**Hub motor wheel for robot trolleys: product brief**

**Who it is for**
- Small workshops, labs and schools that build robot trolleys and powered barrows, and order the wheel from our catalogue.
- They want one unit that bolts under a frame and plugs into a controller they already own.
- They steer by running two wheels at different speeds, so the wheel does not swivel.

**What it is**
- A 6-inch hub motor wheel, supplied in its own fixed bracket.

**Targets**
- Payload: 200 kg on one wheel.
- Speed: 4 km/h, forwards and backwards.
- Wheel torque: 18 N m lasting, 36 N m for short pulls.
- Floor to mounting face: 200 mm at most.
- Width over the hard parts: 190 mm at most.
- Mass: 5 kg at most.
- Use: outdoors, on yards and paths. Sealing to IP54.
- No greasing by the user.
- The wheel must come out of its bracket with common hand tools, and with its cable uncut.

**What it connects to**
- Frame: a flat steel plate with five M8 holes, four on a 68 x 28 mm rectangle and one in its centre.
- Controller: 36 V, three-phase, 10 A lasting and 20 A peak, with 4 mm bullet sockets.
- Signals: 5 V, ground and three position inputs, on 2.8 mm blades. The controller stops driving when all three inputs are high.
- The motor must protect itself from overheating through these same eight wires.

**Making it**
- Volume: 1,000 a year.
- We build small electric drives, with our own machine shop.
- We can keep at most five moulds and hardened press tools for this product.
- Assembly is by hand at a bench, with simple jigs.

# The design

**What 200 kg and 4 km/h ask of one wheel**

- Weight: 200 kg x 9.81 = 1,960 N, all on this wheel.
- Pull at peak: 36 N m / 0.076 m = 474 N. With the weight, the tyre sees 2,020 N.
- Speed: 1.11 m/s / 0.076 m = 14.6 rad/s, or 140 rpm.
- Output at the lasting torque: 18 x 14.6 = 263 W, from a 360 W supply.

**Choices that set the layout**

| Question | Taken | Rejected | Why it loses |
|---|---|---|---|
| Drive | motor with a gear stage | direct drive | The geared motor peaks at 4.6 N m from a stator 80 mm across and 25 long. Even 90 x 57 mm gives under 3 times that; 36 N m needs 7.8 times |
| Gears | stepped planets on a fixed carrier | plain planets | With a 72 mm ring, 8.33 to 1 needs a sun of 8.6 mm, but a 15 mm axle runs through it |
| Support | a leg on each side | one leg | 1,960 N x 56 mm = 110 N m, or 330 MPa in a solid 15 mm axle before any bump; two legs give 60 |
| Axle in the legs | slots open downward | closed holes | A 170 mm axle cannot enter holes in legs 107.5 mm apart |

The motor and gears sit side by side in the shell. The wheel is 92 mm wide over its bosses.

**A strap that lets the wheel drop out**

The bracket is one strap of S355, 4.76 mm thick and 55 wide, with its mounting face 101 mm above the axle. That leaves 20 mm over the tyre. The frame backs the strap out to 39 mm from the middle, so each leg bends it over 17 mm: 980 N x 17 mm / 208 mm³ = 80 MPa. The peak pull also twists it there, with 474 N x 175 mm / 2 = 41 N m, or about 105 MPa of shear. Together that is 200 MPa, against a yield of 355.

The strap's flat ends 5 mm beyond the axis of each corner hole, but an M8 head or nut reaches 6.5 mm, and the bend would tilt it. So a steel bar, 5 mm thick, lies under each pair of corner bolts. Its outer edge is bevelled from 4.7 mm beyond the axis, which keeps it off the bend. Two bolts hold it from turning, as a trimmed washer might. It is bonded to the strap, so that it cannot be left out. The corner bolts have to be 5 mm longer than the centre one.

The axle's flats, 10 mm apart, stand in slots of 10.2 mm. Tab washers hook 6 mm into windows above the slots, so a loose nut does not drop the wheel. Beyond each nut, 10 mm of thread stays free. The nut can back off until the tab is out, and need not pass over the cable.

At 40 N m a nut pulls about 40 / (0.2 x 0.014) = 14.3 kN. The axle's shoulder offers only 41 mm², or 350 MPa, so a hardened washer lies between shoulder and leg.

**The axle is a beam and a conduit**

From leg to bearing is 20 mm: 980 N x 20.1 mm = 19.7 N m. The wires leave through an 8 mm hole at 45 degrees. Hole and keyways face fore and aft, near the neutral axis for the weight. The section there keeps about 290 mm³, which gives 68 MPa in 42CrMo4. Trebled at the hole's edge, that is 204, against a yield of 750.

Each 6202 bearing carries 0.98 kN at rest, against a static rating of 3.75 kN.

**Gears when one planet does all the work**

The sun has 27 teeth, the planets 45 and 18, the ring 90, all of module 0.8: 45/27 x 90/18 = 8.33. Sun and ring counts divide by three, so the three planets are alike.

The payload shifts the ring by an estimated 0.04 mm, so load sharing cannot be relied on. I size for one planet:

- Ring mesh: 36 N m / 36 mm = 1,000 N. Sun mesh: 1,000 x 7.2 / 18 = 400 N.
- Planet pin at the carrier's face: 1,000 x 5.5 + 400 x 14.1 = 11.1 N m, or about 520 MPa in a 6 mm pin. It has to be hardened bearing steel.
- All teeth are hardened or nitrided. Their root and flank stresses under these forces must be worked out before release.

There is no freewheel, since a trolley reverses and brakes through its gears.

**Motor against a 36 V supply**

The motor has 18 slots and 20 magnets on an outer rotor, with a 0.4 mm air gap. I estimate 0.25 N m per ampere, 0.11 N m of drag and 96% in the gears.

| | Lasting | Peak |
|---|---|---|
| Wheel torque, less 0.2 for the seals | 18.1 N m | 36.1 N m |
| Motor torque | 2.4 N m | 4.6 N m |
| Current | 9.6 A of 10 | 18.6 A of 20 |
| Voltage at 4 km/h, 0.24 ohm | 33 V | 35 V |

The rotor runs on two 6902 bearings on the same axle. Its bell is steel, so the bearing, ring and sun fits stay put as it warms.

**Overheating, without a ninth wire**

Losses at the lasting torque are an estimated 49 W, which puts the winding near 110 C in air of 25 C. A thermal switch on the coils opens at 125 C. It lies in the ground line of the three Hall sensors, so all three signals go high and the controller stops.

**Cable and seals**

The 6 mm cable enters the hollow axle through a boot. Its wires run on through a channel in the stator hub, bedded in silicone. A fixed plastic dish keeps them off the turning cover. No wire crosses a moving joint. Each cover has a lip seal on the axle and an O-ring on its spigot.

**Pieces at 1,000 a year**

| Piece | Material | Process | What that asks of the shape |
|---|---|---|---|
| Bracket | S355 | laser, brake | one radius for four bends; 10.2 mm flats for the die; holes drilled after bending |
| Tab washer | S235 | laser, brake | one bend |
| Clamp bar, two alike | S235 | sawn from 15 x 5 flat bar, drilled, milled | one edge bevelled |
| Axle | 42CrMo4 | turned, milled, ground | seats step down toward the cable end |
| Tyre | natural rubber | moulded on the shell | tread drafted 15 degrees for four segments |
| Shell | 6061-T6 | turned from tube | ring gear and cover seats in one chucking |
| Cover, two alike | A380 | die-cast, turned | 4 degrees of draft inside |
| Ring gear | 42CrMo4 | turned, broached, hardened | straight-through teeth |
| Carrier | 42CrMo4 | turned, reamed | pin holes in one set-up |
| Planet pin | 100Cr6 | turned, hardened, ground | plain steps |
| Pinion, sun | 16MnCr5 | hobbed, case-hardened | the hob runs out over the sun's shank; the pinion's teeth run on as its spline |
| Planet wheel | 31CrMoV9 | hobbed, nitrided | no quench, which would move the splined bore |
| Rotor bell, ring | S235 | turned | bell's seat and spigot in one chucking |
| Stator hub | 6061-T6 | turned, milled | wire channel open to one end |
| Lamination | M400-50A | stamped | 50 alike |
| Wire guard | PA6-GF30 | injection moulded | parts at its rim |
| Insulators | aramid paper | die-cut | flat |
| Hall board | FR4 | etched | an arc over the coils |

Bought: bearings, needle cages, seals, O-rings, circlips, keys, magnets, wire, sensors, thermal switch, nuts, screws and terminals.

**Order of assembly and service**

1. Build the stator on its hub, the rotor on its bell and the planets on the carrier.
2. Press the carrier on the keyed axle, time the planets with jig pins, press the rotor on and clip it.
3. Slide the stator on. The axle guides it for 10 mm before the stack meets the magnets.
4. Thread, join and test the cable; bed the wires and fit the guard.
5. Grease the teeth, slide the shell on, choose the end-play shim and screw on the covers.
6. Bond the clamp bars to the bracket, set it on, tighten the nuts, fit the boot and crimp the terminals.

For service, two 19 mm nuts free the wheel. The cover away from the cable then comes off with a 3 mm key. For the other one, the sleeve over the signal terminals must come off first, since it does not pass the nut beside the phase wires.

**Check against the brief**

| Target | Verdict |
|---|---|
| 200 kg | bracket, axle and bearings hold the weight and a single peak pull by working; side loads in turns and fatigue from repeated pulls are still to be calculated; the tyre is to be tested; shocks are limited, see below |
| 4 km/h | not shown yet: 1,170 rpm / 8.33 = 140 rpm, but that takes 33 of the 36 V by estimate. If the torque constant measures above 0.27, the coils need fewer turns |
| 18 and 36 N m | to be tested; the tooth stresses are still to be calculated; the torque constant is an estimate, and below 0.24 the coils need more turns or the stack more length |
| Floor to face, 200 mm | met: 177 mm |
| Width, 190 mm | met: 170 mm over the axle |
| Mass, 5 kg | met by estimate: 4.2 kg |
| IP54 | to be tested |
| No greasing | met: greased for life, sealed bearings |
| Wheel out, cable uncut | met: the nuts back off 10 mm, the tabs need 6, and the slots are open below |
| Frame and controller connections | met: holes (68 x 28 mm and centre) and terminals (4 mm bullets, 2.8 mm blades) match, and the clamp bars seat the corner bolts flat |
| Overheating | to be tested |
| Five moulds and hardened press tools | met: four (tyre, cover, guard, lamination); the papers need only steel-rule dies |

Weak spots that stay open:

- The main bearings stand a drop of about 10 mm under full load. Higher steps must be rolled off slowly. We have to ask the buyer how high they are; the remedy is a larger bearing, such as the 6302, with covers, carrier and wire guard to suit.
- Nothing holds the wheel without power, so on a slope a loaded trolley rolls away when it is parked, when the supply fails or when heat stops the drive. The catalogue must therefore say, beside the wheel's ratings, that the vehicle must have a brake that closes by itself whenever the power or the drive stops. If the buyer can't ensure that, the wheel needs a spring-applied brake of its own.
- In air of 40 C the lasting torque would bring the winding to about 125 C, where the switch opens. Either the losses must fall, or the switch must open later, within the 155 C of class F wire.

design.py (build123d, millimetres) builds the pieces and their assembly, and ends with product, the parts list, where each made piece names the folder of its shop programs. Its other words: bodies: what moves as one, the first standing still; joins: how the copies of a body hold; joints: a tree, each at 0 in the pose drawn; couples: gears, screws, belts and cables; rolls: how it runs on the floor; cables: drawn only; order: each copy with the way it comes from, and how far; show: about six seconds of the product at work; stands: false if it is held, hung or bolted down; mounted: what a wall, door or bench holds; along: threaded on before the wire is fixed; part_of: the larger machine; in_place: wound, tied or threaded where it sits; carries: the load of its use; yearly: how many are made in a year; spec: the ratings, loads, sizes and flows of such a product; drives: what moves each axis; tools: tool points with their payload; tolerances: datums, sizes and fits that matter, by piece. Part 1 of 2:

FILE: design.py
"""6-inch geared hub motor wheel in a U-bracket: 36 V, 4 km/h, 200 kg.

An outer-rotor brushless motor turns a sun gear. Three stepped planets on a fixed carrier drive a ring gear in the shell.
Pieces that lie about the axle are drawn about their own z axis, and z is the station along the axle, from the tyre's middle toward the cable.
"""

import math

from build123d import *


# ---- Tyre
TYRE_R = 76
TYRE_HALF = 26.3
CROWN_R, CROWN_ARC = 60, 10.5  # radius, and degrees to each side
FLANK_R, FLANK_ARC = 33, 23
BEAD_R = 62  # the plain band of the side wall ends here
TREAD_DEPTH = 2.2
TREAD_DRAFT = 15  # lets the four segments of the mould draw
SIDE_DEPTH = 0.9
PITCHES = 20  # the two sides of the tread stand half a pitch apart
TREAD_CLOCK = 130  # the middle of a shoulder block on the near side
RIB_HALF = 10.3
SHOULDER_LEVEL = 72.5  # the radius at which a block has this outline
SHOULDER_BLOCK = [(11.7, -0.5), (11.7, 10.5), (17.7, 4.5), (17.7, 1.5), (22, -4), (22, -8)]  # (from the middle, degrees round)
RIB_NOTCH = [(12, 1), (4.5, 6), (4.5, 15), (12, 10.5)]
SIDE_BLOCK_R = 69
SIDE_BLOCK_FROM = 24.2
SIPE_W, SIPE_L = 1.8, 14.5
SEAM_W, SEAM_H = 0.5, 0.2  # the seam round the crown; the whiskers of the vents are trimmed off

# ---- Shell
SHELL_HALF = 28.5
RIM_R = 60
DRUM_R = 59  # leaves 2 mm outside the screw holes
WELL_R, WELL_HALF = 56, 11  # keys the tyre sideways
SHELL_BORE, RING_SEAT, SHELL_WAIST = 102, 100, 98  # the ring gear passes the seat of the cover and its O-ring without touching
ORING_LEAD, ORING_LEAD_L = 0.35, 1  # a lead-in of 20 degrees
SCREW_R, SCREWS = 55, 6
SCREW_D, SCREW_L, SCREW_PITCH = 4, 12, 0.7
TAP_DEPTH, TAP_DRILL, TAP_DRILL_DEPTH = 10.5, 3.3, 13
WHEEL_CLOCK = 10

# ---- Cover
COVER_R = 59
COVER_FLANGE = 31
CONE_FOOT_R, CONE_TOP_R = 53.5, 42
COVER_FACE = 42.5
BOSS_R, BOSS_TOP = 21, 46
BOSS_BLEND, CONE_TOP_BLEND, CONE_FOOT_BLEND = 1.2, 3, 2
COVER_WALL = 3
SPIGOT_L, SPIGOT_PLAY, SPIGOT_BORE_R = 4.5, 0.04, 47.2
ORING_BORE, ORING_CORD = 99, 1.5
ORING_GROOVE_D, ORING_GROOVE_W, ORING_LAND = 99.7, 2, 0.9
BEARING_BOSS_R, BEARING_BOSS_END, BEARING_BOSS_BEVEL = 21, 31.5, 2
CAST_DRAFT = 0.07  # 4 degrees on the inside
SPOT_D, SPOT_DEPTH, SCREW_HOLE = 9, 0.3, 4.5
LOCK_WASHER_OD, LOCK_WASHER_ID, LOCK_WASHER_T = 7.6, 4.4, 0.9  # DIN 127 B with its largest bore, drawn pressed flat
SEAL_OD, SEAL_W = 24, 4
MAIN_OD, MAIN_W, MAIN_INNER = 35, 11, 21.4  # seat for a 6202 ball bearing: 3.75 kN static against 0.98 kN at rest
MAIN_PRESS = 0.02  # N7, with retaining compound, since the outer rings turn under the load; the bearings have C3 play
MAIN_Z = 30.5  # inner face of each main bearing
END_PLAY = 0.15  # of the wheel: the shim under the far bearing is chosen at assembly, in steps of 0.1, to leave 0.1 to 0.2
SHIM_OD, SHIM_T = 21, 1  # DIN 988 for 15
COVER_INSIDE = COVER_FACE - COVER_WALL
SPIGOT_END = SHELL_HALF - SPIGOT_L
ORING_Z = SHELL_HALF - ORING_LAND - ORING_GROOVE_W / 2
SPOT_Z = COVER_FLANGE - SPOT_DEPTH

# ---- Bracket
SPAN, STRAP_W = 117, 55
STRAP_T = 4.76  # the stock plate nearest to 5 mm
HEIGHT = 101  # axle to mounting face
BEND_R, DROOP, DROOP_FLAT = 4.8, 15, 10.2  # one punch makes all four bends, and the flat between two carries the shoulder of a 22 mm die
MOUNT_HOLE, MOUNT_X, MOUNT_Y = 8.4, 34, 14  # clearance for M8, ISO 273 fine
CLAMP_W, CLAMP_L, CLAMP_T, CLAMP_BEVEL = 15, 44, 5, 2.8  # a bar under each pair of corner bolts, whose heads would else meet the bend
STEP_HIGH, STEP_LOW, FOOT_DROP = 21, 18, 10.5
STEP_W, FOOT_W, STEP_R = 41, 34, 1.5
SLOT_W = 10.2
WINDOW_W, WINDOW_LOW, WINDOW_HIGH = 12.4, 11.2, 16.2
LEG_OUT = SPAN / 2
LEG_IN = LEG_OUT - STRAP_T

# ---- Tab washer and axle nut
TAB_OD, TAB_T, TAB_W, TAB_TOP, TAB_L, TAB_BEND_R = 25, 2.28, 12, 15.8, 6, 2
NUT_AF, NUT_H, NUT_FLANGE, NUT_EDGE, NUT_CLOCK = 19, 13, 26, 1.8, 53
TAB_PLAY = 0.3
INNER_WASHER_OD, INNER_WASHER_T, INNER_WASHER_PLAY = 22, 3, 0.1  # hardened; it bears on 41 mm2 of the axle's shoulder

# ---- Axle
AXLE_HALF = 85
SHOULDER = LEG_IN - INNER_WASHER_T
THREAD_D, THREAD_PITCH, FLATS = 14, 1.5, 10
THREAD_FROM = 58
CENTRE_HOLE = 3.2
JOURNAL = 15  # h6: the main bearings' inner rings stand still, and slide on
SEAL_LEAD, SEAL_LEAD_L = 0.15, 0.5  # a shallow lead-in, which leaves the shoulder its face
ROTOR_JOURNAL = 15.01  # the top of k5
COLLAR_D, COLLAR_W = 23, 1.5  # between the near bearing and the carrier
CARRIER_SEAT = 20
CABLE_BORE, CABLE_BORE_END = 7, 30.5
EXIT_D, EXIT_Z, EXIT_ANGLE, EXIT_PAST = 8, 30.8, 45, 1.5  # the wires leave the bore by a slanted hole, whose axis meets the axle's at EXIT_Z
MOUTH_D, MOUTH_Z, MOUTH_DEPTH = 8.5, 25.2, 2.5  # a spot face takes the sharp lip off that hole
KEY_W, KEY_L, KEY_SHAFT_DEPTH, KEY_HUB_DEPTH = 5, 12, 3, 2.3  # DIN 6885 A
CLIP_T, CLIP_GROOVE_D, CLIP_GROOVE_W = 1, 14.3, 1.1  # DIN 471 for 15

# ---- Gears: 45 / 27 x 90 / 18 = 8.33 to 1
MODULE, PRESSURE_ANGLE, THINNING, RING_THINNING = 0.8, 20, 0.04, 0.08
SUN_TEETH, WHEEL_TEETH, PINION_TEETH, RING_TEETH = 27, 45, 18, 90
SHIFT = 0.3  # of pinion and ring, so that the ring's tips clear the pinion's roots
PLANETS, PLANET_CLOCK = 3, 90
PLANET_R = MODULE * (SUN_TEETH + WHEEL_TEETH) / 2
PINION_W, WHEEL_W, SUN_W, RING_W = 10, 7, 9, 8
SPLINE_D, SPLINE_MINOR = 15, 13.6  # the pinion's own teeth, topped, are the spline that times the planet wheel on it
SUN_BORE, SUN_SHANK, SUN_FLAT, SUN_SHANK_L = 15.5, 19, 8.9, 4.3
PRESS, HEAVY_PRESS, RING_PRESS = 0.03, 0.05, 0.08  # interferences
RING_KNURL_W, RING_KNURL_H = 3.5, 0.2  # a straight knurl bites into the shell at any angle, and carries the torque when the shell is warm
RING_RELIEF_W, RING_RELIEF_DEPTH = 1.1, 0.4  # between the knurl and the ground land that centres the ring
RING_GAP = 1.1  # to the planet wheels

# ---- Carrier and planet pins
CARRIER_R, CARRIER_T, CARRIER_HUB_D, CARRIER_RECESS_R = 35, 7, 32, 19.5  # its press fit holds 56 N m or more, against 41; the keys clock it and back it up
CARRIER_Z, CARRIER_END = -32, -16.5
PIN_D, PIN_SEAT, PIN_HEAD_D, PIN_HEAD_T = 6, 6.5, 9, 1.2
PIN_CLIP_T, PIN_GROOVE_D, PIN_GROOVE_W, PIN_TIP = 0.7, 5.7, 0.8, 0.9  # DIN 471 for 6
CAGE_OD, CAGE_W = 9, 8  # needle cage K 6 x 9 x 8
RACE_SPARE = 0.02  # the raceway closes by about this much as the planet wheel is pressed on
THRUST_OD, THRUST_T, PLANET_PLAY = 12, 0.5, 0.1
SUN_LEAD, SUN_GAP = 1, 0.4  # the sun stands this far before the planet wheels, and this far off the carrier's seat, which is the rotor's stop
CARRIER_BACK = COLLAR_W - MAIN_Z
CARRIER_FACE = CARRIER_Z + CARRIER_T
PINION_Z = CARRIER_FACE + THRUST_T + PLANET_PLAY
WHEEL_Z = PINION_Z + PINION_W
PLANET_END = WHEEL_Z + WHEEL_W
PIN_CLIP_Z = PLANET_END + PLANET_PLAY + THRUST_T
RING_END = WHEEL_Z - RING_GAP
RING_Z = RING_END - RING_W
SUN_Z = WHEEL_Z - SUN_LEAD
SEAT_END = SUN_Z - SUN_GAP
CARRIER_KEY_Z = CARRIER_END - KEY_L / 2

# ---- Motor: 18 slots, 20 magnets
STATOR_R, STATOR_BORE, STACK_Z = 40, 47, 3
LAMINATION_T, LAMINATIONS = 0.5, 50
SLOTS, TOOTH_W, SLOT_FLOOR, SLOT_TOP, SLOT_MOUTH, SHOE_T = 18, 5.5, 26.5, 36.8, 2.2, 1.4  # 24 turns of 4 x 0.6 fill 47% of a lined slot
TONGUE_W, TONGUE_H = 3, 1.2  # clocks each lamination on the hub
HALL_W, HALL_H, HALL_T, HALL_LEG_PITCH = 4, 3, 1.5, 1.27
HALL_ANGLES = (-60, 0, 60)  # every third tooth: 120 electrical degrees
HALL_NOTCH_W, HALL_FLOOR = 4.2, 38.3
INSULATOR_T, INSULATOR_R = 0.5, 37
LINER_T, COIL_END = 0.25, 3.5
CROSSOVER_R, CROSSOVER_W = 25.4, 3
HUB_BORE, HUB_PLAY = 15.02, 0.04  # the journal pilots the stator for 10 mm before the stack meets the magnets
HUB_FLANGE_R, HUB_FLANGE_T, HUB_RECESS_R, HUB_NOSE_D = 24.8, 2, 18.5, 19
BOARD_IN, BOARD_OUT, BOARD_HALF, BOARD_T, BOARD_PAPER_T = 28, 40.7, 68, 1, 0.5
LEG_HOLE = 0.75
PAD_R, PAD_ANGLES, SWITCH_PAD_ANGLES = 30.5, (-20, -10, 10, 20, 30), (44, 56)  # Hall A, +5 V, Hall B, Hall C, ground; the thermal switch
SWITCH_L, SWITCH_W, SWITCH_T, SWITCH_R, SWITCH_ANGLE = 13.5, 5.4, 2.4, 32, 90  # it lies on two coils of different phases
AIR_GAP, MAGNET_T, MAGNET_ARC, MAGNETS, GLUE = 0.4, 2.5, 15.5, 20, 0.05
ROTOR_R = 46.5
BELL_Z, BELL_WEB, BELL_FLANGE_T, BELL_PRESS = -4.2, 2, 1, 0.08  # the bell is steel, so its three fits stay as they are when it warms
BELL_NOSE_R, BELL_HUB_R, BELL_RIM_R, MAGNET_GAP = 13.5, 16.5, 38, 1.5  # the rim ends short of the magnets, whose flux it would draw off
BELL_HOLE_D, BELL_HOLE_R, BELL_HOLES = 12, 28, 6
ROTOR_OD, ROTOR_W, ROTOR_INNER, ROTOR_Z = 28, 7, 19.2, -1.6  # seat for two 6902 ball bearings with C3 play
ROTOR_PRESS = 0.01  # M6, with retaining compound
ROTOR_SHIMS = 2  # between the inner rings
STACK = LAMINATIONS * LAMINATION_T
STACK_END = STACK_Z + STACK
COIL_TOP = STACK_END + INSULATOR_T + COIL_END
BOARD_Z = COIL_TOP + BOARD_PAPER_T
HALL_R = HALL_FLOOR + HALL_T / 2
ROTOR_BORE_R = STATOR_R + AIR_GAP + MAGNET_T
ROTOR_STEP = ROTOR_W + ROTOR_SHIMS * SHIM_T
CLIP_Z = ROTOR_Z + ROTOR_STEP + ROTOR_W
HUB_Z = CLIP_Z + CLIP_T
HUB_BACK = MAIN_Z - END_PLAY - SHIM_T
BELL_FRONT = SUN_Z + SUN_W
BELL_INSIDE = BELL_Z + BELL_WEB
BELL_RIM_END = STACK_Z - MAGNET_GAP
ROTOR_START = BELL_Z + BELL_FLANGE_T
ROTOR_END = STACK_END + 0.5
STATOR_KEY_Z = HUB_Z + 1 + KEY_L / 2

# ---- Cable and its ends
CABLE_D, PHASE_D, SIGNAL_D = 6, 2, 0.9  # FEP-insulated cores of 1.5 and 0.2 mm2
JACKET_Z = 40  # the jacket begins here, inside the axle
BUNDLE_D, LEAD_WALL, LEAD_BEND_R, LEAD_Z, LEAD_OUT = 5, 0.5, 8, 24.2, 11  # the wires leave the axle in a sleeve, by two bends
CHANNEL_W, CHANNEL_FLOOR, POCKET_D, POCKET_R = 8, 20.4, 20, 21  # they run on through the stator hub, bedded in silicone
GUARD_BORE, GUARD_T, GUARD_KNEE_R, GUARD_R, GUARD_H = 19.4, 1, 19.5, 23.4, 4.6  # a fixed dish shuts them off from the turning cover
BOOT_D, BOOT_BEND_R, BOOT_BEND, BOOT_L = 10, 24, 21, 16
BOOT_PLUG_D, BOOT_PLUG_L = 7.25, 12  # squeezed by a fifth between bore and cable, which it seals and grips
BULLET_D, BULLET_L, BARREL_D, BARREL_L, SHRINK_L = 4, 10, 3.2, 7, 15
SLEEVE_D, SLEEVE_NECK, SLEEVE_L = 11, 8, 42
BLADE_W, BLADE_L, BLADE_CIRCLE = 2.8, 18, 3.1
TIE_W, TIE_T = 2.5, 1
FRONT_STRANDS = [(6.5, -4.6, 11.3), (-4.3, 0, 6.5), (-6, 6.5, 8)]  # (x, y, diameter) of what each tie gathers
REAR_STRANDS = [(-3.9, 4.1, CABLE_D), (0.3, -1.3, CABLE_D)]


# ---- Shapes that several pieces share
def polar(r, degrees):
    return r * math.cos(math.radians(degrees)), r * math.sin(math.radians(degrees))


def chamfered(corners):
    """The points of a turned outline. A corner is (r, z), or (r, z, chamfer)."""
    points = []
    for before, corner, after in zip(corners[-1:] + corners[:-1], corners, corners[1:] + corners[:1]):
        if len(corner) == 2:
            points.append(corner)
            continue
        for other in (before, after):
            share = corner[2] / math.dist(corner[:2], other[:2])
            points.append((corner[0] + share * (other[0] - corner[0]), corner[1] + share * (other[1] - corner[1])))
    return points


def half_section(corners, blends=None):
    """blends: the radius that rounds each of these corners."""
    with BuildSketch(Plane.XZ) as sketch:
        with BuildLine():
            Polyline(*chamfered(corners), close=True)
        make_face()
        for corner, radius in (blends or {}).items():
            fillet(sketch.vertices().sort_by_distance(corner)[0], radius)
    return sketch.sketch


def band(inner, outer, start, end, edge=0.0):
    """The half section of a ring, with its four edges chamfered."""
    return half_section([(r, z, edge) if edge else (r, z) for r, z in ((inner, start), (outer, start), (outer, end), (inner, end))])


def sector(inner, outer, half_angle, corner=0.0):
    with BuildSketch() as sketch:
        with BuildLine():
            arcs = [CenterArc((0, 0), r, -half_angle, 2 * half_angle) for r in (inner, outer)]
            Line(arcs[0] @ 0, arcs[1] @ 0)
            Line(arcs[0] @ 1, arcs[1] @ 1)
        make_face()
        if corner:
            fillet(sketch.vertices(), corner)
    return sketch.sketch


def radial(r, z, angle):
    """A plane that faces outward from the axis; its x runs along the axis."""
    return Plane((*polar(r, angle), z), (0, 0, 1), (*polar(1, angle), 0))


def gear_radii(teeth, shift=0.0, internal=False):
    """The least and the greatest radius of a gear's teeth."""
    middle = MODULE * (teeth / 2 + shift)
    return (middle - MODULE, middle + 1.25 * MODULE) if internal else (middle - 1.25 * MODULE, middle + MODULE)


def flank(teeth, shift=0.0, internal=False):
    """Five points (radius, degrees from the middle) on the involute of a tooth, or of a gap in an internal gear."""
    alpha, pitch = math.radians(PRESSURE_ANGLE), MODULE * teeth / 2
    base, (low, high) = pitch * math.cos(alpha), gear_radii(teeth, shift, internal)
    thickness = MODULE * (math.pi / 2 + 2 * shift * math.tan(alpha)) + (RING_THINNING if internal else -THINNING)
    start = max(low, base)
    radii = [start + (high - start) * share for share in (0, 0.15, 0.4, 0.7, 1)]
    return [(r, math.degrees(thickness / (2 * pitch) + math.tan(alpha) - alpha - math.tan(math.acos(base / r)) + math.acos(base / r))) for r in radii]


def gear(teeth, shift=0.0, internal=False):
    """A spur gear's outline with a tooth on +x; for an internal gear, the opening, with a gap on +x."""
    side, low, step = flank(teeth, shift, internal), gear_radii(teeth, shift, internal)[0], 360 / teeth
    edges = []
    for k in range(teeth):
        middle = step * k
        rise, fall = [[(*polar(r, middle + way * a), 0) for r, a in side] for way in (-1, 1)]
        feet = [(*polar(low, middle + a), 0) for a in (-side[0][1], side[0][1], step / 2, step - side[0][1])]
        for points, foot in ((rise, feet[0]), (fall, feet[1])):
            edges.append(Edge.make_spline([Vector(p) for p in points]))
            if side[0][0] > low:
                edges.append(Edge.make_line(foot, points[0]))
        edges.append(Edge.make_three_point_arc(rise[-1], (*polar(side[-1][0], middle), 0), fall[-1]))
        edges.append(Edge.make_three_point_arc(*feet[1:]))
    return Face(Wire(edges))


def drilled(d, depth, point=140):
    """A blind hole down from z = 0, with the point of its drill."""
    with BuildPart() as hole:
        revolve(half_section([(0, 0), (d / 2, 0), (d / 2, -depth), (0, -depth - d / 2 / math.tan(math.radians(point / 2)))]), Axis.Z)
    return hole.part


def d_shape(diameter, flat, z):
    with BuildSketch(Plane.XY.offset(z)) as sketch:
        Circle(diameter / 2)
        with Locations((flat, 0)):
            Rectangle(diameter, diameter, align=(Align.MIN, Align.CENTER), mode=Mode.SUBTRACT)
    return sketch.sketch


UP = (Align.CENTER, Align.CENTER, Align.MIN)
OUTWARD = (Align.MIN, Align.CENTER)


# ---- Bracket
DROOP_START = LEG_OUT - (BEND_R + STRAP_T) * (1 - polar(1, DROOP)[1]) - polar(DROOP_FLAT, DROOP)[0] - polar(BEND_R + STRAP_T, DROOP)[1]
LEG_START = BEND_R + STRAP_T + polar(DROOP_FLAT, DROOP)[1]  # below the mounting face
SLOT_TOP_EDGE = math.sqrt((THREAD_D / 2 + 0.05) ** 2 - (SLOT_W / 2) ** 2)
MOUNT_HOLES = [(0, 0), *((sx * MOUNT_X, sy * MOUNT_Y) for sx in (-1, 1) for sy in (-1, 1))]


def leg_outline(length):
    """A leg, from its foot to this length above the axle, which lies at the origin."""
    edge = [(FOOT_W / 2, -FOOT_DROP), (STEP_W / 2, STEP_LOW), (STRAP_W / 2, STEP_HIGH), (STRAP_W / 2, length)]
    with BuildSketch() as leg:
        Polygon(*edge, *[(-x, y) for x, y in reversed(edge)], align=None)
        fillet(leg.vertices().filter_by_position(Axis.Y, -FOOT_DROP, STEP_HIGH), STEP_R)
        with Locations((0, SLOT_TOP_EDGE)):
            Rectangle(SLOT_W, HEIGHT, align=(Align.CENTER, Align.MAX), mode=Mode.SUBTRACT)
        with BuildLine():
            crown = ThreePointArc((-SLOT_W / 2, SLOT_TOP_EDGE), (0, THREAD_D / 2 + 0.05), (SLOT_W / 2, SLOT_TOP_EDGE))
            Line(crown @ 1, crown @ 0)
        make_face(mode=Mode.SUBTRACT)
        with Locations((0, (WINDOW_LOW + WINDOW_HIGH) / 2)):
            RectangleRounded(WINDOW_W, WINDOW_HIGH - WINDOW_LOW, 0.5, mode=Mode.SUBTRACT)
    return leg.sketch


def make_bracket():
    """Origin: the middle of the mounting face."""
    with BuildPart() as bracket:
        with BuildSketch(Plane.XZ):
            with BuildLine():
                ends = []
                for depth in (0, STRAP_T):
                    top = Line((0, -depth), (DROOP_START, -depth))
                    droop = JernArc(top @ 1, top % 1, BEND_R + STRAP_T - depth, -DROOP)
                    slope = PolarLine(droop @ 1, DROOP_FLAT, -DROOP)
                    bend = JernArc(slope @ 1, slope % 1, BEND_R + STRAP_T - depth, DROOP - 90)
                    ends.append(Line(bend @ 1, (LEG_OUT - depth, -HEIGHT - FOOT_DROP)) @ 1)
                Line(*ends)
                Line((0, 0), (0, -STRAP_T))
            make_face()
            mirror(about=Plane.YZ)
        extrude(amount=STRAP_W / 2, both=True)
        extrude(Plane.YZ.shift_origin((0, 0, -HEIGHT)) * leg_outline(HEIGHT), SPAN, both=True, mode=Mode.INTERSECT)
        with Locations(*MOUNT_HOLES):
            Hole(MOUNT_HOLE / 2, 2 * STRAP_T)
    return bracket.part


def make_clamp_bar():
    """Its upper face lies on the strap, with the bevel toward the bend."""
    with BuildPart() as bar:
        Box(CLAMP_W, CLAMP_L, CLAMP_T, align=UP)
        chamfer(bar.edges().filter_by(Axis.Y).group_by(Axis.Z)[-1].sort_by(Axis.X)[-1], CLAMP_BEVEL)
        with Locations((0, -MOUNT_Y, CLAMP_T), (0, MOUNT_Y, CLAMP_T)):
            Hole(MOUNT_HOLE / 2, CLAMP_T)
    return bar.part


TAB_BEND_AT = TAB_TOP - TAB_T - TAB_BEND_R


def flatted_bore(play):
    with BuildSketch() as bore:
        Circle((THREAD_D + play) / 2)
        Rectangle(min(FLATS + play, SLOT_W), TAB_OD, mode=Mode.INTERSECT)
    return bore.sketch


def make_inner_washer():
    with BuildPart() as washer:
        with BuildSketch():
            Circle(INNER_WASHER_OD / 2)
            add(flatted_bore(INNER_WASHER_PLAY), mode=Mode.SUBTRACT)
        extrude(amount=INNER_WASHER_T)
    return washer.part


def tab_washer_outline(tab_end):
    with BuildSketch() as washer:
        Circle(TAB_OD / 2)
        Rectangle(TAB_W, 2 * TAB_OD, align=(Align.CENTER, Align.MIN))
        with Locations((0, tab_end)):
            Rectangle(TAB_OD, 2 * TAB_OD, align=(Align.CENTER, Align.MIN), mode=Mode.SUBTRACT)
        add(flatted_bore(TAB_PLAY), mode=Mode.SUBTRACT)
    return washer.sketch


def make_tab_washer():
    """It lies on z = 0, and its tab hooks down into the leg's window."""
    with BuildPart() as washer:
        extrude(tab_washer_outline(TAB_BEND_AT), TAB_T)
        with BuildSketch(Plane.YZ):
            with Locations((TAB_BEND_AT, -TAB_BEND_R)):
                Circle(TAB_BEND_R + TAB_T)
                Circle(TAB_BEND_R, mode=Mode.SUBTRACT)
                Rectangle(TAB_OD, TAB_OD, align=(Align.MIN, Align.MIN), mode=Mode.INTERSECT)
            with Locations((TAB_TOP, -TAB_BEND_R)):
                Rectangle(TAB_T, TAB_L - TAB_BEND_R, align=(Align.MAX, Align.MAX))
        extrude(amount=TAB_W / 2, both=True)
    return washer.part


# ---- Axle
SEAT_R = (CARRIER_SEAT + HEAVY_PRESS) / 2
AXLE = [(0, -AXLE_HALF + CENTRE_HOLE / 2 * math.sqrt(3)), (CENTRE_HOLE / 2, -AXLE_HALF), (THREAD_D / 2, -AXLE_HALF, 1.2), (THREAD_D / 2, -SHOULDER),
        (JOURNAL / 2 - SEAL_LEAD, -SHOULDER), (JOURNAL / 2, -SHOULDER + SEAL_LEAD_L), (JOURNAL / 2, -MAIN_Z), (COLLAR_D / 2, -MAIN_Z, 0.6), (COLLAR_D / 2, CARRIER_BACK, 0.2),
        (SEAT_R, CARRIER_BACK), (SEAT_R, SEAT_END, 0.4), (ROTOR_JOURNAL / 2, SEAT_END), (ROTOR_JOURNAL / 2, CLIP_Z + CLIP_GROOVE_W / 2), (JOURNAL / 2, HUB_Z),
        (JOURNAL / 2, SHOULDER - SEAL_LEAD_L), (JOURNAL / 2 - SEAL_LEAD, SHOULDER), (THREAD_D / 2, SHOULDER), (THREAD_D / 2, AXLE_HALF, 1.2), (CABLE_BORE / 2, AXLE_HALF, 0.6),
        (CABLE_BORE / 2, CABLE_BORE_END), (0, CABLE_BORE_END - CABLE_BORE / 2 / math.tan(math.radians(70)))]
KEYWAYS = [(CARRIER_SEAT / 2, CARRIER_KEY_Z, 0), (CARRIER_SEAT / 2, CARRIER_KEY_Z, 180), (JOURNAL / 2, STATOR_KEY_Z, 180)]  # radius, middle, angle
EXIT_WAY = Vector(0, 0, -1).rotate(Axis.Y, -EXIT_ANGLE)  # outward
EXIT_L = (JOURNAL + EXIT_D * abs(EXIT_WAY.Z)) / 2 / EXIT_WAY.X  # from the axis until the whole hole is in the open
EXIT = Plane(Vector(0, 0, EXIT_Z) + EXIT_WAY * EXIT_L, (0, 1, 0), EXIT_WAY)


def make_axle():
    with BuildPart() as axle:
        revolve(half_section(AXLE), Axis.Z)
        revolve(band(CLIP_GROOVE_D / 2, JOURNAL, CLIP_Z, CLIP_Z + CLIP_GROOVE_W), Axis.Z, mode=Mode.SUBTRACT)
        with Locations(*[(sx * FLATS, 0, sz * (AXLE_HALF + SHOULDER) / 2) for sx in (-1, 1) for sz in (-1, 1)]):
            Box(FLATS, JOURNAL, AXLE_HALF - SHOULDER, mode=Mode.SUBTRACT)
        with BuildSketch(*[radial(r - KEY_SHAFT_DEPTH, z, angle) for r, z, angle in KEYWAYS]):
            SlotOverall(KEY_L, KEY_W)
        extrude(amount=KEY_W, mode=Mode.SUBTRACT)
        with Locations(EXIT.location):
            add(drilled(EXIT_D, EXIT_L + EXIT_PAST, 118), mode=Mode.SUBTRACT)
        with Locations(radial(JOURNAL / 2 - MOUTH_DEPTH, MOUTH_Z, 0).location):
            Cylinder(MOUTH_D / 2, MOUTH_D, align=UP, mode=Mode.SUBTRACT)
    return axle.part


# ---- Wheel
def tyre_section(crown_depth=0.0, side_depth=0.0):
    """Crown, flank and shoulder are three arcs that run into each other."""
    with BuildSketch(Plane.XZ) as sketch:
        with BuildLine():
            r, z = polar(CROWN_R - crown_depth, CROWN_ARC)
            crown = ThreePointArc((TYRE_R - CROWN_R + r, -z), (TYRE_R - crown_depth, 0), (TYRE_R - CROWN_R + r, z))
            ends = []
            for side, start, way in ((1, crown @ 1, crown % 1), (-1, crown @ 0, -(crown % 0))):
                side_arc = JernArc(start, way, FLANK_R - crown_depth, side * FLANK_ARC)
                shoulder_r = (TYRE_HALF - side_depth - abs((side_arc @ 1).Y)) / (1 - polar(1, CROWN_ARC + FLANK_ARC)[1])
                ends.append(JernArc(side_arc @ 1, side_arc % 1, shoulder_r, side * (90 - CROWN_ARC - FLANK_ARC)) @ 1)
            Polyline(ends[0], (WELL_R - 1, ends[0].Y), (WELL_R - 1, ends[1].Y), ends[1])
        make_face()
    return sketch.sketch


def tread_prism(corners, side, level, reach, taper):
    """A drafted column through the tread, with its middle on +x, and the angle at which it belongs. It has its corners at the radius level."""
    middle = (min(a for _, a in corners) + max(a for _, a in corners)) / 2
    with BuildPart() as prism:
        with BuildSketch(Plane.YZ.offset(level - reach)):
            with BuildLine():
                Polyline(*[(polar(TYRE_R - x**2 / (2 * CROWN_R), a - middle)[1], side * x) for x, a in corners], close=True)
            make_face()
        extrude(amount=reach + 3, dir=(1, 0, 0))
        draft(prism.faces().sort_by(Axis.X)[1:-1], Plane.YZ.offset(level), taper)
    return prism.part, middle


RIM_SEAT = [(DRUM_R, -TYRE_HALF), (DRUM_R, -WELL_HALF - DRUM_R + WELL_R), (WELL_R, -WELL_HALF), (WELL_R, WELL_HALF), (DRUM_R, WELL_HALF + DRUM_R - WELL_R), (DRUM_R, TYRE_HALF)]


def make_tyre():
    """It is vulcanised on the shell."""
    pitch = 360 / PITCHES
    with BuildPart() as blank:
        revolve(tyre_section(SEAM_H), Axis.Z)
        revolve(band(BEAD_R, TYRE_R, -SEAM_W / 2, SEAM_W / 2), Axis.Z)
    with BuildPart() as carcass:
        revolve(tyre_section(TREAD_DEPTH, SIDE_DEPTH), Axis.Z)
    sides = ((-1, 0), (1, pitch / 2))
    with BuildPart() as tyre:
        Cylinder(TYRE_R + 1, 2 * RIB_HALF)  # the centre rib, notched from both sides
        for side, turn in sides:
            notch, middle = tread_prism(RIB_NOTCH, side, TYRE_R - 0.8, 3.5, -TREAD_DRAFT)
            with PolarLocations(0, PITCHES, turn + middle):
                add(notch, mode=Mode.SUBTRACT)
        with PolarLocations(TYRE_R, PITCHES // 2):
            Box(2 * TREAD_DEPTH + 2, SIPE_L, SIPE_W, mode=Mode.SUBTRACT)
        Cylinder(BEAD_R, 2 * TYRE_HALF)
        for side, turn in sides:
            block, middle = tread_prism(SHOULDER_BLOCK, side, SHOULDER_LEVEL, 7, TREAD_DRAFT)
            with PolarLocations(0, PITCHES, turn + middle):
                add(block)
            wedge = extrude(Plane.XY.offset(side * SIDE_BLOCK_FROM) * sector(BEAD_R + 1.5, SIDE_BLOCK_R + 1, pitch / 4), TYRE_HALF, dir=(0, 0, side), mode=Mode.PRIVATE)
            with PolarLocations(0, PITCHES, turn):
                add(wedge)
        add(carcass.part)
        add(blank.part, mode=Mode.INTERSECT)
        revolve(half_section([(0, -SHELL_HALF), (DRUM_R, -SHELL_HALF), *RIM_SEAT[1:-1], (DRUM_R, SHELL_HALF), (0, SHELL_HALF)]), Axis.Z, mode=Mode.SUBTRACT)
    return tyre.part


SHELL = [(SHELL_BORE / 2 + ORING_LEAD, -SHELL_HALF), (RIM_R, -SHELL_HALF, 0.3), (RIM_R, -TYRE_HALF), *RIM_SEAT, (RIM_R, TYRE_HALF), (RIM_R, SHELL_HALF, 0.3),
         (SHELL_BORE / 2 + ORING_LEAD, SHELL_HALF), (SHELL_BORE / 2, SHELL_HALF - ORING_LEAD_L), (SHELL_BORE / 2, SPIGOT_END - 1),
         (SHELL_WAIST / 2, SPIGOT_END - 1 - (SHELL_BORE - SHELL_WAIST) / 2), (SHELL_WAIST / 2, RING_END), (RING_SEAT / 2, RING_END), (RING_SEAT / 2, RING_Z, 0.4),
         (SHELL_BORE / 2, RING_Z), (SHELL_BORE / 2, ORING_LEAD_L - SHELL_HALF)]


def make_shell():
    with BuildPart() as shell:
        revolve(half_section(SHELL), Axis.Z)
        with Locations(Pos(0, 0, SHELL_HALF), Location((0, 0, -SHELL_HALF), (180, 0, 0))):
            with PolarLocations(SCREW_R, SCREWS):
                add(drilled(TAP_DRILL, TAP_DRILL_DEPTH), mode=Mode.SUBTRACT)
                Hole(SCREW_D / 2, TAP_DEPTH)
    return shell.part


SPIGOT_R = (SHELL_BORE - SPIGOT_PLAY) / 2
COVER_OUTSIDE = [(SEAL_OD / 2, BOSS_TOP, 0.4), (BOSS_R, BOSS_TOP, 0.6), (BOSS_R, COVER_FACE), (CONE_TOP_R, COVER_FACE), (CONE_FOOT_R, COVER_FLANGE), (COVER_R, COVER_FLANGE, 0.4)]
COVER_BLENDS = {(BOSS_R, COVER_FACE): BOSS_BLEND, (CONE_TOP_R, COVER_FACE): CONE_TOP_BLEND, (CONE_FOOT_R, COVER_FLANGE): CONE_FOOT_BLEND}
COVER_SPIGOT = [(COVER_R, SHELL_HALF), (SPIGOT_R, SHELL_HALF), (SPIGOT_R, SPIGOT_END, 0.4)]
COVER_KNEE = COVER_FLANGE + 1.5
COVER_HOLLOW = [(SPIGOT_BORE_R + CAST_DRAFT * (COVER_KNEE - SPIGOT_END), SPIGOT_END), (SPIGOT_BORE_R, COVER_KNEE), (SPIGOT_BORE_R - COVER_INSIDE + COVER_KNEE, COVER_INSIDE),
                (BEARING_BOSS_R + CAST_DRAFT * (COVER_INSIDE - BEARING_BOSS_END), COVER_INSIDE, 1), (BEARING_BOSS_R, BEARING_BOSS_END + BEARING_BOSS_BEVEL),
                (BEARING_BOSS_R - BEARING_BOSS_BEVEL, BEARING_BOSS_END)]  # as cast
MAIN_SEAT_R = (MAIN_OD - MAIN_PRESS) / 2
COVER_BORE = [(MAIN_SEAT_R, BEARING_BOSS_END, 0.5), (MAIN_SEAT_R, MAIN_Z + MAIN_W), (MAIN_OD / 2 - 2, MAIN_Z + MAIN_W), (SEAL_OD / 2, BOSS_TOP - SEAL_W)]
COVER = COVER_OUTSIDE + COVER_SPIGOT + COVER_HOLLOW + COVER_BORE


def make_cover():
    with BuildPart() as cover:
        revolve(half_section(COVER, COVER_BLENDS), Axis.Z)
        revolve(band(ORING_GROOVE_D / 2, COVER_R, ORING_Z - ORING_GROOVE_W / 2, ORING_Z + ORING_GROOVE_W / 2), Axis.Z, mode=Mode.SUBTRACT)
        with Locations((0, 0, SPOT_Z)):
            with PolarLocations(SCREW_R, SCREWS):
                Cylinder(SPOT_D / 2, SPOT_D, align=UP, mode=Mode.SUBTRACT)
                Hole(SCREW_HOLE / 2, COVER_FLANGE - SHELL_HALF)
    return cover.part


RING_R = (RING_SEAT + RING_PRESS) / 2
RING_RELIEF_Z = RING_Z + RING_KNURL_W
RING_GEAR = [(0, RING_Z), (RING_R, RING_Z, 0.3), (RING_R, RING_END, 0.4), (0, RING_END)]


def make_ring_gear():
    """Its teeth are hardened, so that one planet alone may carry the peak torque. The knurl is not drawn"""
    with BuildPart() as ring:
        revolve(half_section(RING_GEAR), Axis.Z)
        revolve(band(RING_R - RING_RELIEF_DEPTH, RING_R + 1, RING_RELIEF_Z, RING_RELIEF_Z + RING_RELIEF_W), Axis.Z, mode=Mode.SUBTRACT)
        extrude(Plane.XY.offset(RING_Z) * gear(RING_TEETH, SHIFT, internal=True), RING_W, dir=(0, 0, 1), mode=Mode.SUBTRACT)
    return ring.part


# ---- Gear stage
CARRIER = [(CARRIER_SEAT / 2, CARRIER_BACK, 0.4), (CARRIER_RECESS_R, CARRIER_BACK), (CARRIER_RECESS_R + CARRIER_BACK - CARRIER_Z, CARRIER_Z), (CARRIER_R, CARRIER_Z, 0.5),
           (CARRIER_R, CARRIER_FACE, 0.5), (CARRIER_HUB_D / 2, CARRIER_FACE, 1), (CARRIER_HUB_D / 2, CARRIER_END, 0.5), (CARRIER_SEAT / 2, CARRIER_END, 0.3)]


def make_carrier():
    with BuildPart() as carrier:
        revolve(half_section(CARRIER), Axis.Z)
        Box(CARRIER_SEAT + 2 * KEY_HUB_DEPTH, KEY_W, 2 * MAIN_Z, mode=Mode.SUBTRACT)  # two keyways
        with Locations(Location((0, 0, CARRIER_Z), (180, 0, 0))):
            with PolarLocations(PLANET_R, PLANETS, -PLANET_CLOCK):
                CounterSinkHole(PIN_SEAT / 2, PIN_SEAT / 2 + 0.3, CARRIER_T, 90)
    return carrier.part


PIN_END = PIN_CLIP_Z + PIN_GROOVE_W + PIN_TIP
PIN = [(0, CARRIER_Z - PIN_HEAD_T), (PIN_HEAD_D / 2, CARRIER_Z - PIN_HEAD_T, 0.3), (PIN_HEAD_D / 2, CARRIER_Z), ((PIN_SEAT + PRESS) / 2, CARRIER_Z), ((PIN_SEAT + PRESS) / 2, CARRIER_FACE - 0.6),
       (PIN_D / 2, CARRIER_FACE - 0.2), (PIN_D / 2, PIN_END, 0.3), (0, PIN_END)]


def make_planet_pin():
    with BuildPart() as pin:
        revolve(half_section(PIN), Axis.Z)
        revolve(band(PIN_GROOVE_D / 2, PIN_D, PIN_CLIP_Z, PIN_CLIP_Z + PIN_GROOVE_W), Axis.Z, mode=Mode.SUBTRACT)
    return pin.part


def pinion_blank(teeth, shift, bore, shank, start, shoulder, end):
    tip = gear_radii(teeth, shift)[1]
    return [(bore / 2, start, 0.3), (tip, start, 0.4), (tip, shoulder), (shank / 2, shoulder), (shank / 2, end, 0.4), (bore / 2, end, 0.3)]


PINION = pinion_blank(PINION_TEETH, SHIFT, CAGE_OD + RACE_SPARE, SPLINE_D + PRESS, PINION_Z, WHEEL_Z, PLANET_END)
SUN = pinion_blank(SUN_TEETH, 0, SUN_BORE, SUN_SHANK + HEAVY_PRESS, SUN_Z, BELL_FRONT, BELL_FRONT + SUN_SHANK_L)


def shank_gear(blank, teeth, shift, flat=None):
    """A pinion whose shank is pressed into a hub. A flat carries the torque, or else the teeth, which then run on along the shank."""
    start, shoulder, end = blank[0][1], blank[2][1], blank[4][1]
    with BuildPart() as pinion:
        extrude(Plane.XY.offset(start) * gear(teeth, shift), (shoulder if flat else end) - start, dir=(0, 0, 1))
        if flat:
            extrude(d_shape(2 * blank[3][0], flat, shoulder), end - shoulder)
        else:
            revolve(band(blank[3][0], blank[2][0] + 1, shoulder, end), Axis.Z, mode=Mode.SUBTRACT)
        revolve(band(0, blank[0][0], start, end), Axis.Z, mode=Mode.SUBTRACT)
        for r, z, inward, along, size in ((blank[0][0], start, 1, 1, 0.3), (blank[0][0], end, 1, -1, 0.3), (blank[1][0], start, -1, 1, 0.4), (blank[3][0], end, -1, -1, 0.4)):
            revolve(half_section([(r + inward * size, z), (r - inward, z + along * (size + 1)), (r - inward, z)]), Axis.Z, mode=Mode.SUBTRACT)  # the chamfers
    return pinion.part


def make_planet_pinion():
    return shank_gear(PINION, PINION_TEETH, SHIFT)


def make_sun_gear():
    return shank_gear(SUN, SUN_TEETH, 0, SUN_FLAT)


TIMING_D, TIMING_R = 4, 12  # a pin of the assembly jig in this hole times the planet


def planet_spline():
    """The planet wheel's bore. It takes the pinion's flanks without play, and every one of its 18 positions gives the same planet."""
    with BuildSketch() as bore:
        add(gear(PINION_TEETH, SHIFT))
        Circle(SPLINE_D / 2, mode=Mode.INTERSECT)
        Circle(SPLINE_MINOR / 2)
    return bore.sketch


def make_planet_wheel():
    """Its teeth are nitrided, so that one planet alone may carry the torque; the splined bore stays soft."""
    with BuildPart() as wheel:
        extrude(Plane.XY.offset(WHEEL_Z) * gear(WHEEL_TEETH), WHEEL_W, dir=(0, 0, 1))
        extrude(Plane.XY.offset(WHEEL_Z) * planet_spline(), WHEEL_W, dir=(0, 0, 1), mode=Mode.SUBTRACT)
        with Locations((TIMING_R, 0, PLANET_END)):
            Hole(TIMING_D / 2)
    return wheel.part


# ---- Rotor
BELL_SPIGOT_R = ROTOR_BORE_R + BELL_PRESS / 2
ROTOR_SEAT_R = (ROTOR_OD - ROTOR_PRESS) / 2
BELL = [(SUN_FLAT - 0.1, BELL_FRONT), (BELL_NOSE_R, BELL_FRONT), (BELL_NOSE_R + BELL_Z - BELL_FRONT, BELL_Z), (ROTOR_R, BELL_Z, 0.4), (ROTOR_R, ROTOR_START), (BELL_SPIGOT_R, ROTOR_START),
        (BELL_SPIGOT_R, BELL_RIM_END, 0.4), (BELL_RIM_R, BELL_RIM_END), (BELL_RIM_R, BELL_INSIDE), (BELL_HUB_R, BELL_INSIDE), (BELL_HUB_R, CLIP_Z, 0.5), (ROTOR_SEAT_R, CLIP_Z, 0.5),
        (ROTOR_SEAT_R, ROTOR_Z), (ROTOR_OD / 2 - 1.5, ROTOR_Z), (ROTOR_OD / 2 - 1.5, BELL_FRONT + SUN_SHANK_L), (SUN_FLAT - 0.1, BELL_FRONT + SUN_SHANK_L)]


def make_rotor_bell():
    with BuildPart() as bell:
        revolve(half_section(BELL), Axis.Z)
        extrude(d_shape(SUN_SHANK, SUN_FLAT, BELL_FRONT), SUN_SHANK_L, mode=Mode.SUBTRACT)
        with Locations((0, 0, BELL_INSIDE)):
            with PolarLocations(BELL_HOLE_R, BELL_HOLES):
                Hole(BELL_HOLE_D / 2, BELL_WEB)
    return bell.part


ROTOR_RING = [(ROTOR_BORE_R, ROTOR_START, 0.5), (ROTOR_R, ROTOR_START, 0.3), (ROTOR_R, ROTOR_END, 0.5), (ROTOR_BORE_R, ROTOR_END, 0.3)]


def make_rotor_ring():
    """Its press fit on the bell holds 20 N m or more, against 5."""
    with BuildPart() as ring:
        revolve(half_section(ROTOR_RING), Axis.Z)
    return ring.part


def make_magnet():
    with BuildPart() as magnet:
        extrude(sector(STATOR_R + AIR_GAP, ROTOR_BORE_R - GLUE, MAGNET_ARC / 2), STACK, dir=(0, 0, 1))
    return magnet.part


# ---- Stator
def on_tooth(along, across):
    """A point beside the tooth that stands half a pitch above the slot on +x."""
    c, s = polar(1, 180 / SLOTS)
    return along * c + across * s, along * s - across * c


def both_sides(points):
    return [*points, *[(x, -y) for x, y in reversed(points)]]


SLOT = both_sides([on_tooth(SLOT_FLOOR, TOOTH_W / 2), on_tooth(SLOT_TOP, TOOTH_W / 2), (STATOR_R - SHOE_T, SLOT_MOUTH / 2), (STATOR_R + 1, SLOT_MOUTH / 2)])
SHUT_SLOT = both_sides(SLOT[:3])  # without its mouth
OPEN_SLOT = both_sides([on_tooth(SLOT_FLOOR, TOOTH_W / 2), on_tooth(STATOR_R, TOOTH_W / 2)])


def flat_outline(points):
    with BuildSketch() as sketch:
        with BuildLine():
            Polyline(*points, close=True)
        make_face()
    return sketch.sketch


def make_lamination():
    with BuildPart() as lamination:
        with BuildSketch():
            Circle(STATOR_R)
            Circle(STATOR_BORE / 2, mode=Mode.SUBTRACT)
            with Locations((-STATOR_BORE / 2, 0)):
                Rectangle(2 * TONGUE_H, TONGUE_W)
            with PolarLocations(0, SLOTS, 180 / SLOTS):
                add(flat_outline(SLOT), mode=Mode.SUBTRACT)
            with Locations(*[Location(polar(HALL_FLOOR, a), a) for a in HALL_ANGLES]):
                Rectangle(HALL_W, HALL_NOTCH_W, align=OUTWARD, mode=Mode.SUBTRACT)
        extrude(amount=LAMINATION_T)
    return lamination.part


def make_end_insulator():
    with BuildPart() as insulator:
        with BuildSketch():
            Circle(INSULATOR_R)
            Circle(STATOR_BORE / 2, mode=Mode.SUBTRACT)
            with PolarLocations(0, SLOTS, 180 / SLOTS):
                add(flat_outline(OPEN_SLOT), mode=Mode.SUBTRACT)
        extrude(amount=INSULATOR_T)
    return insulator.part


def lined_slot():
    """The room that the liner leaves for the wires."""
    with BuildSketch() as room:
        add(flat_outline(SHUT_SLOT))
        offset(amount=-LINER_T, kind=Kind.INTERSECTION)
    return room.sketch


def make_slot_liner():
    """It runs on under both shoes to the slot's mouth, so that no wire lies on bare iron."""
    with BuildPart() as liner:
        with BuildSketch():
            add(flat_outline(SHUT_SLOT))
            add(lined_slot(), mode=Mode.SUBTRACT)
            with Locations((STATOR_R - SHOE_T, 0)):
                Rectangle(SHOE_T, SLOT_MOUTH, mode=Mode.SUBTRACT)
        extrude(amount=STACK + 2 * INSULATOR_T)
    return liner.part


def make_winding():
    middle, core = STACK_Z + STACK / 2, STACK + 2 * INSULATOR_T
    with BuildPart() as coil:
        for along in (SLOT_FLOOR + 0.6, SLOT_TOP - 0.3):
            with BuildSketch(radial(along, middle, 0)):
                RectangleRounded(core + 2 * COIL_END, 2 * along * math.tan(math.pi / SLOTS) - 0.2, COIL_END)
        loft()
        with Locations((0, 0, middle)):
            Box(2 * STATOR_R, TOOTH_W + 2 * LINER_T, core, mode=Mode.SUBTRACT)
    with BuildPart() as winding:
        revolve(band(CROSSOVER_R, CROSSOVER_R + CROSSOVER_W, STACK_END + INSULATOR_T + 0.1, COIL_TOP - 0.4, 0.8), Axis.Z)
        with PolarLocations(0, SLOTS):
            add(coil.part)
        with BuildSketch(Plane.XY.offset(STACK_Z)):
            with PolarLocations(0, SLOTS, 180 / SLOTS):
                add(lined_slot())
        extrude(amount=STACK)
    return winding.part


HUB_R = (STATOR_BORE - HUB_PLAY) / 2
HUB_SHOULDER = STACK_Z - INSULATOR_T
HUB_FRONT = HUB_SHOULDER - HUB_FLANGE_T
HUB = [(HUB_BORE / 2, HUB_Z, 0.3), (HUB_RECESS_R, HUB_Z), (HUB_RECESS_R, HUB_FRONT, 0.4), (HUB_FLANGE_R, HUB_FRONT, 0.3), (HUB_FLANGE_R, HUB_SHOULDER),
       (HUB_R, HUB_SHOULDER), (HUB_R, STACK_END, 0.4), (HUB_NOSE_D / 2, STACK_END), (HUB_NOSE_D / 2, HUB_BACK, 0.2), (HUB_BORE / 2, HUB_BACK, 0.3)]
TONGUE_GROOVE_W, TONGUE_GROOVE_R = 3.175, STATOR_BORE / 2 - TONGUE_H - 0.2


def make_stator_hub():
    """It stands on the circlip, and its nose carries the shim of the far main bearing."""
    with BuildPart() as hub:
        revolve(half_section(HUB), Axis.Z)
        with Locations((0, 0, HUB_Z)):
            Box(JOURNAL / 2 + KEY_HUB_DEPTH, KEY_W, HUB_BACK - HUB_Z, align=(Align.MAX, Align.CENTER, Align.MIN), mode=Mode.SUBTRACT)
        with Locations((-TONGUE_GROOVE_R, 0, HUB_FRONT)):
            Box(KEY_W, TONGUE_GROOVE_W, STACK_END - HUB_FRONT, align=(Align.MAX, Align.CENTER, Align.MIN), mode=Mode.SUBTRACT)
        with BuildSketch(Plane.XY.offset(CHANNEL_FLOOR)):  # the way of the wires
            Rectangle(POCKET_R, CHANNEL_W, align=OUTWARD)
            with Locations((POCKET_R, 0)):
                Circle(POCKET_D / 2)
        extrude(amount=HUB_BACK - CHANNEL_FLOOR, mode=Mode.SUBTRACT)
    return hub.part


GUARD_TOP = STACK_END + GUARD_H
GUARD_INSIDE_R = GUARD_KNEE_R - GUARD_T * math.tan(math.pi / 8)
GUARD = [(GUARD_BORE / 2, STACK_END), (GUARD_KNEE_R, STACK_END), (GUARD_R, STACK_END + GUARD_R - GUARD_KNEE_R), (GUARD_R, GUARD_TOP),
         (GUARD_INSIDE_R + GUARD_H - GUARD_T, GUARD_TOP), (GUARD_INSIDE_R, STACK_END + GUARD_T), (GUARD_BORE / 2, STACK_END + GUARD_T)]


def make_wire_guard():
    """It is bonded on the hub, is trapped under the shim, and stands 1.5 mm or more off the bearing and its boss."""
    with BuildPart() as guard:
        revolve(half_section(GUARD), Axis.Z)
    return guard.part


def make_thermal_switch():
    with BuildPart() as switch:
        Box(SWITCH_W, SWITCH_L, SWITCH_T, align=UP)
        fillet(switch.edges().filter_by(Axis.Y), 0.5)
    return switch.part


HALL_LEGS = [(HALL_R, k * HALL_LEG_PITCH) for k in (-1, 0, 1)]


def make_hall_sensor():
    """A Hall latch in a flat TO-92 case, as it sits in the notch on +x. Its bevelled, marked face looks at the magnets, so its legs are output, ground and supply from -y to +y.

    Its square legs are drawn round"""
    with BuildPart() as sensor:
        with Locations((HALL_R, 0, STACK_END - HALL_H)):
            Box(HALL_T, HALL_W, HALL_H, align=UP)
        chamfer(sensor.edges().filter_by(Axis.Z).group_by(Axis.X)[-1], 0.6)
        with BuildSketch(Plane.XY.offset(STACK_END)):
            with Locations(*HALL_LEGS):
                Circle(LEG_HOLE / 2 - 0.1)
        extrude(amount=BOARD_Z + BOARD_T + 0.8 - STACK_END)
    return sensor.part


def make_hall_board():
    with BuildPart() as board:
        with BuildSketch():
            add(sector(BOARD_IN, BOARD_OUT, BOARD_HALF))
            with Locations(*[Rot(0, 0, a) for a in HALL_ANGLES]):
                with Locations(*HALL_LEGS):
                    Circle(LEG_HOLE / 2, mode=Mode.SUBTRACT)
        extrude(amount=BOARD_T)
    return board.part


BOARD_PAPER = (BOARD_IN - 1, HALL_FLOOR, BOARD_HALF + 3)


def make_board_insulator():
    with BuildPart() as paper:
        extrude(sector(*BOARD_PAPER), BOARD_PAPER_T, dir=(0, 0, 1))
    return paper.part


# ---- Standard parts
def inner_ring(outside, width):
    with BuildPart() as ring:
        revolve(half_section([(JOURNAL / 2, 0, 0.3), (outside / 2, 0), (outside / 2, width), (JOURNAL / 2, width, 0.3)]), Axis.Z)
    return ring.part


def outer_ring(inside, outside, width):
    """One solid with the balls and the two seals, which lie a little below the faces"""
    lip, race = inside / 2 + 0.1, outside / 2 - 2
    with BuildPart() as ring:
        revolve(half_section([(lip, 0.3), (race, 0.3), (race, 0), (outside / 2, 0, 0.3), (outside / 2, width, 0.3), (race, width), (race, width - 0.3), (lip, width - 0.3)]), Axis.Z)
    return ring.part


def make_main_bearing_inner():
    return inner_ring(MAIN_INNER, MAIN_W)


def make_main_bearing_outer():
    return outer_ring(MAIN_INNER, MAIN_OD, MAIN_W)


def make_rotor_bearing_inner():
    return inner_ring(ROTOR_INNER, ROTOR_W)


def make_rotor_bearing_outer():
    return outer_ring(ROTOR_INNER, ROTOR_OD, ROTOR_W)


def make_needle_cage():
    middle, needle = (PIN_D + CAGE_OD) / 4, (CAGE_OD - PIN_D) / 2
    with BuildPart() as cage:
        revolve(band(middle - 0.4, middle + 0.4, 0, CAGE_W), Axis.Z)
        with Locations((0, 0, CAGE_W / 2)):
            with PolarLocations(middle, 10):
                Cylinder(needle / 2 - 0.01, CAGE_W - 2)
    return cage.part


def shim(bore, outside, thickness):
    with BuildPart() as ring:
        revolve(band(bore / 2 + 0.03, outside / 2, 0, thickness), Axis.Z)
    return ring.part

def make_thrust_washer():
    return shim(PIN_D, THRUST_OD, THRUST_T)


def make_shim_ring():
    return shim(JOURNAL, SHIM_OD, SHIM_T)


def make_shaft_seal():
    """The air side lies on z = 0. Case and lips are drawn into what they press on."""
    r, room = JOURNAL / 2, (SEAL_OD - JOURNAL) / 2
    case = [(0.93, 0), (1.02, 0.1), (1.02, 0.9), (0.93, 1), (0.76, 1), (0.72, 0.95), (0.72, 0.28)]
    lip = [(0.3, 0.28), (0.25, 0.42), (0.42, 0.6), (0.36, 0.88), (0.23, 0.95), (-0.04, 0.72), (0.205, 0.28), (-0.02, 0.1), (-0.02, 0.04), (0.22, 0)]
    with BuildPart() as seal:
        revolve(half_section([*[(r + a * room, b * SEAL_W) for a, b in case], *[(r + a * SEAL_W, b * SEAL_W) for a, b in lip]]), Axis.Z)
    return seal.part


def make_o_ring():
    with BuildPart() as ring:
        Torus((ORING_BORE + ORING_CORD) / 2, ORING_CORD / 2)
    return ring.part


def shaft_circlip(groove, thickness, lug, back, hole, wide, gap):
    inner, across = groove / 2, (gap + wide) / 2
    with BuildPart() as ring:
        with BuildSketch():
            with Locations((0, 0.2 * back)):
                Circle(inner + 0.8 * back)
            with Locations((-across, -0.6 * inner), (across, -0.6 * inner)):
                Rectangle(wide, inner + lug, align=(Align.CENTER, Align.MAX))
            Circle(inner + lug, mode=Mode.INTERSECT)
            Circle(inner, mode=Mode.SUBTRACT)
            Rectangle(gap, inner + 2 * lug, align=(Align.CENTER, Align.MAX), mode=Mode.SUBTRACT)
            down = math.sqrt((inner + lug - hole) ** 2 - across**2)
            with Locations((-across, -down), (across, -down)):
                Circle(hole / 2, mode=Mode.SUBTRACT)
        extrude(amount=thickness)
    return ring.part


def make_axle_circlip():
    return shaft_circlip(CLIP_GROOVE_D, CLIP_T, lug=3.6, back=2.2, hole=1.7, wide=3.4, gap=3.3)


def make_pin_circlip():
    return shaft_circlip(PIN_GROOVE_D, PIN_CLIP_T, lug=2.7, back=1.3, hole=1.2, wide=2.4, gap=1.5)


def make_key():
    with BuildPart() as key:
        with BuildSketch():
            SlotOverall(KEY_L, KEY_W)
        extrude(amount=KEY_W)
        chamfer(key.edges().group_by(Axis.Z)[0] + key.edges().group_by(Axis.Z)[-1], 0.3)
    return key.part


def make_cover_screw():
    with BuildPart() as screw:
        revolve(half_section([(0, -SCREW_L), (SCREW_D / 2, -SCREW_L, 0.45), (SCREW_D / 2, 0), (3.5, 0), (3.5, SCREW_D, 0.4), (0, SCREW_D)]), Axis.Z)
        with BuildSketch(Plane.XY.offset(SCREW_D)):
            RegularPolygon(1.5, 6, major_radius=False)
        extrude(amount=-2.2, mode=Mode.SUBTRACT)
    return screw.part


def make_lock_washer():
    with BuildPart() as washer:
        revolve(band(LOCK_WASHER_ID / 2, LOCK_WASHER_OD / 2, 0, LOCK_WASHER_T), Axis.Z)
        with Locations(Location((LOCK_WASHER_OD / 2, 0, LOCK_WASHER_T / 2), (30, 0, 0))):
            Box(LOCK_WASHER_OD / 2, 0.3, 4 * LOCK_WASHER_T, mode=Mode.SUBTRACT)
    return washer.part


def make_axle_nut():
    with BuildPart() as nut:
        with BuildSketch():
            RegularPolygon(NUT_AF / 2, 6, major_radius=False)
        extrude(amount=NUT_H)
        Cone(0.475 * NUT_AF + 1.732 * NUT_H, 0.475 * NUT_AF, NUT_H, align=UP, mode=Mode.INTERSECT)
        revolve(half_section([(0, 0), (NUT_FLANGE / 2, 0, 0.3), (NUT_FLANGE / 2, NUT_EDGE), (NUT_AF / 2 - 0.1, NUT_EDGE + 2), (0, NUT_EDGE + 2)]), Axis.Z)
        Cylinder(THREAD_D / 2, NUT_H, align=UP, mode=Mode.SUBTRACT)
    return nut.part


# ---- The cable's fittings
def make_cable_boot():
    """It plugs the axle's bore and bends the cable upward."""
    with BuildPart() as boot:
        with BuildLine(Plane.YZ) as path:
            bend = JernArc((0, 0), (0, 1), BOOT_BEND_R, -BOOT_BEND)
            Line(bend @ 1, bend @ 1 + (bend % 1) * BOOT_L)
        with BuildSketch():
            Circle(BOOT_D / 2)
            Circle(CABLE_D / 2, mode=Mode.SUBTRACT)
        sweep(path=path.line)
        revolve(band(CABLE_D / 2, BOOT_PLUG_D / 2, -BOOT_PLUG_L, 0), Axis.Z)
    return boot.part


def lead_path():
    """The middle of the wires, from the jacket's end through the slanted hole into the hub's channel."""
    corners = [(0, JACKET_Z), (0, EXIT_Z), ((EXIT_Z - LEAD_Z) * math.tan(math.radians(EXIT_ANGLE)), LEAD_Z), (LEAD_OUT, LEAD_Z)]
    with BuildLine(Plane.XZ) as path:
        FilletPolyline(*corners, radius=LEAD_BEND_R)
    return path.wire()
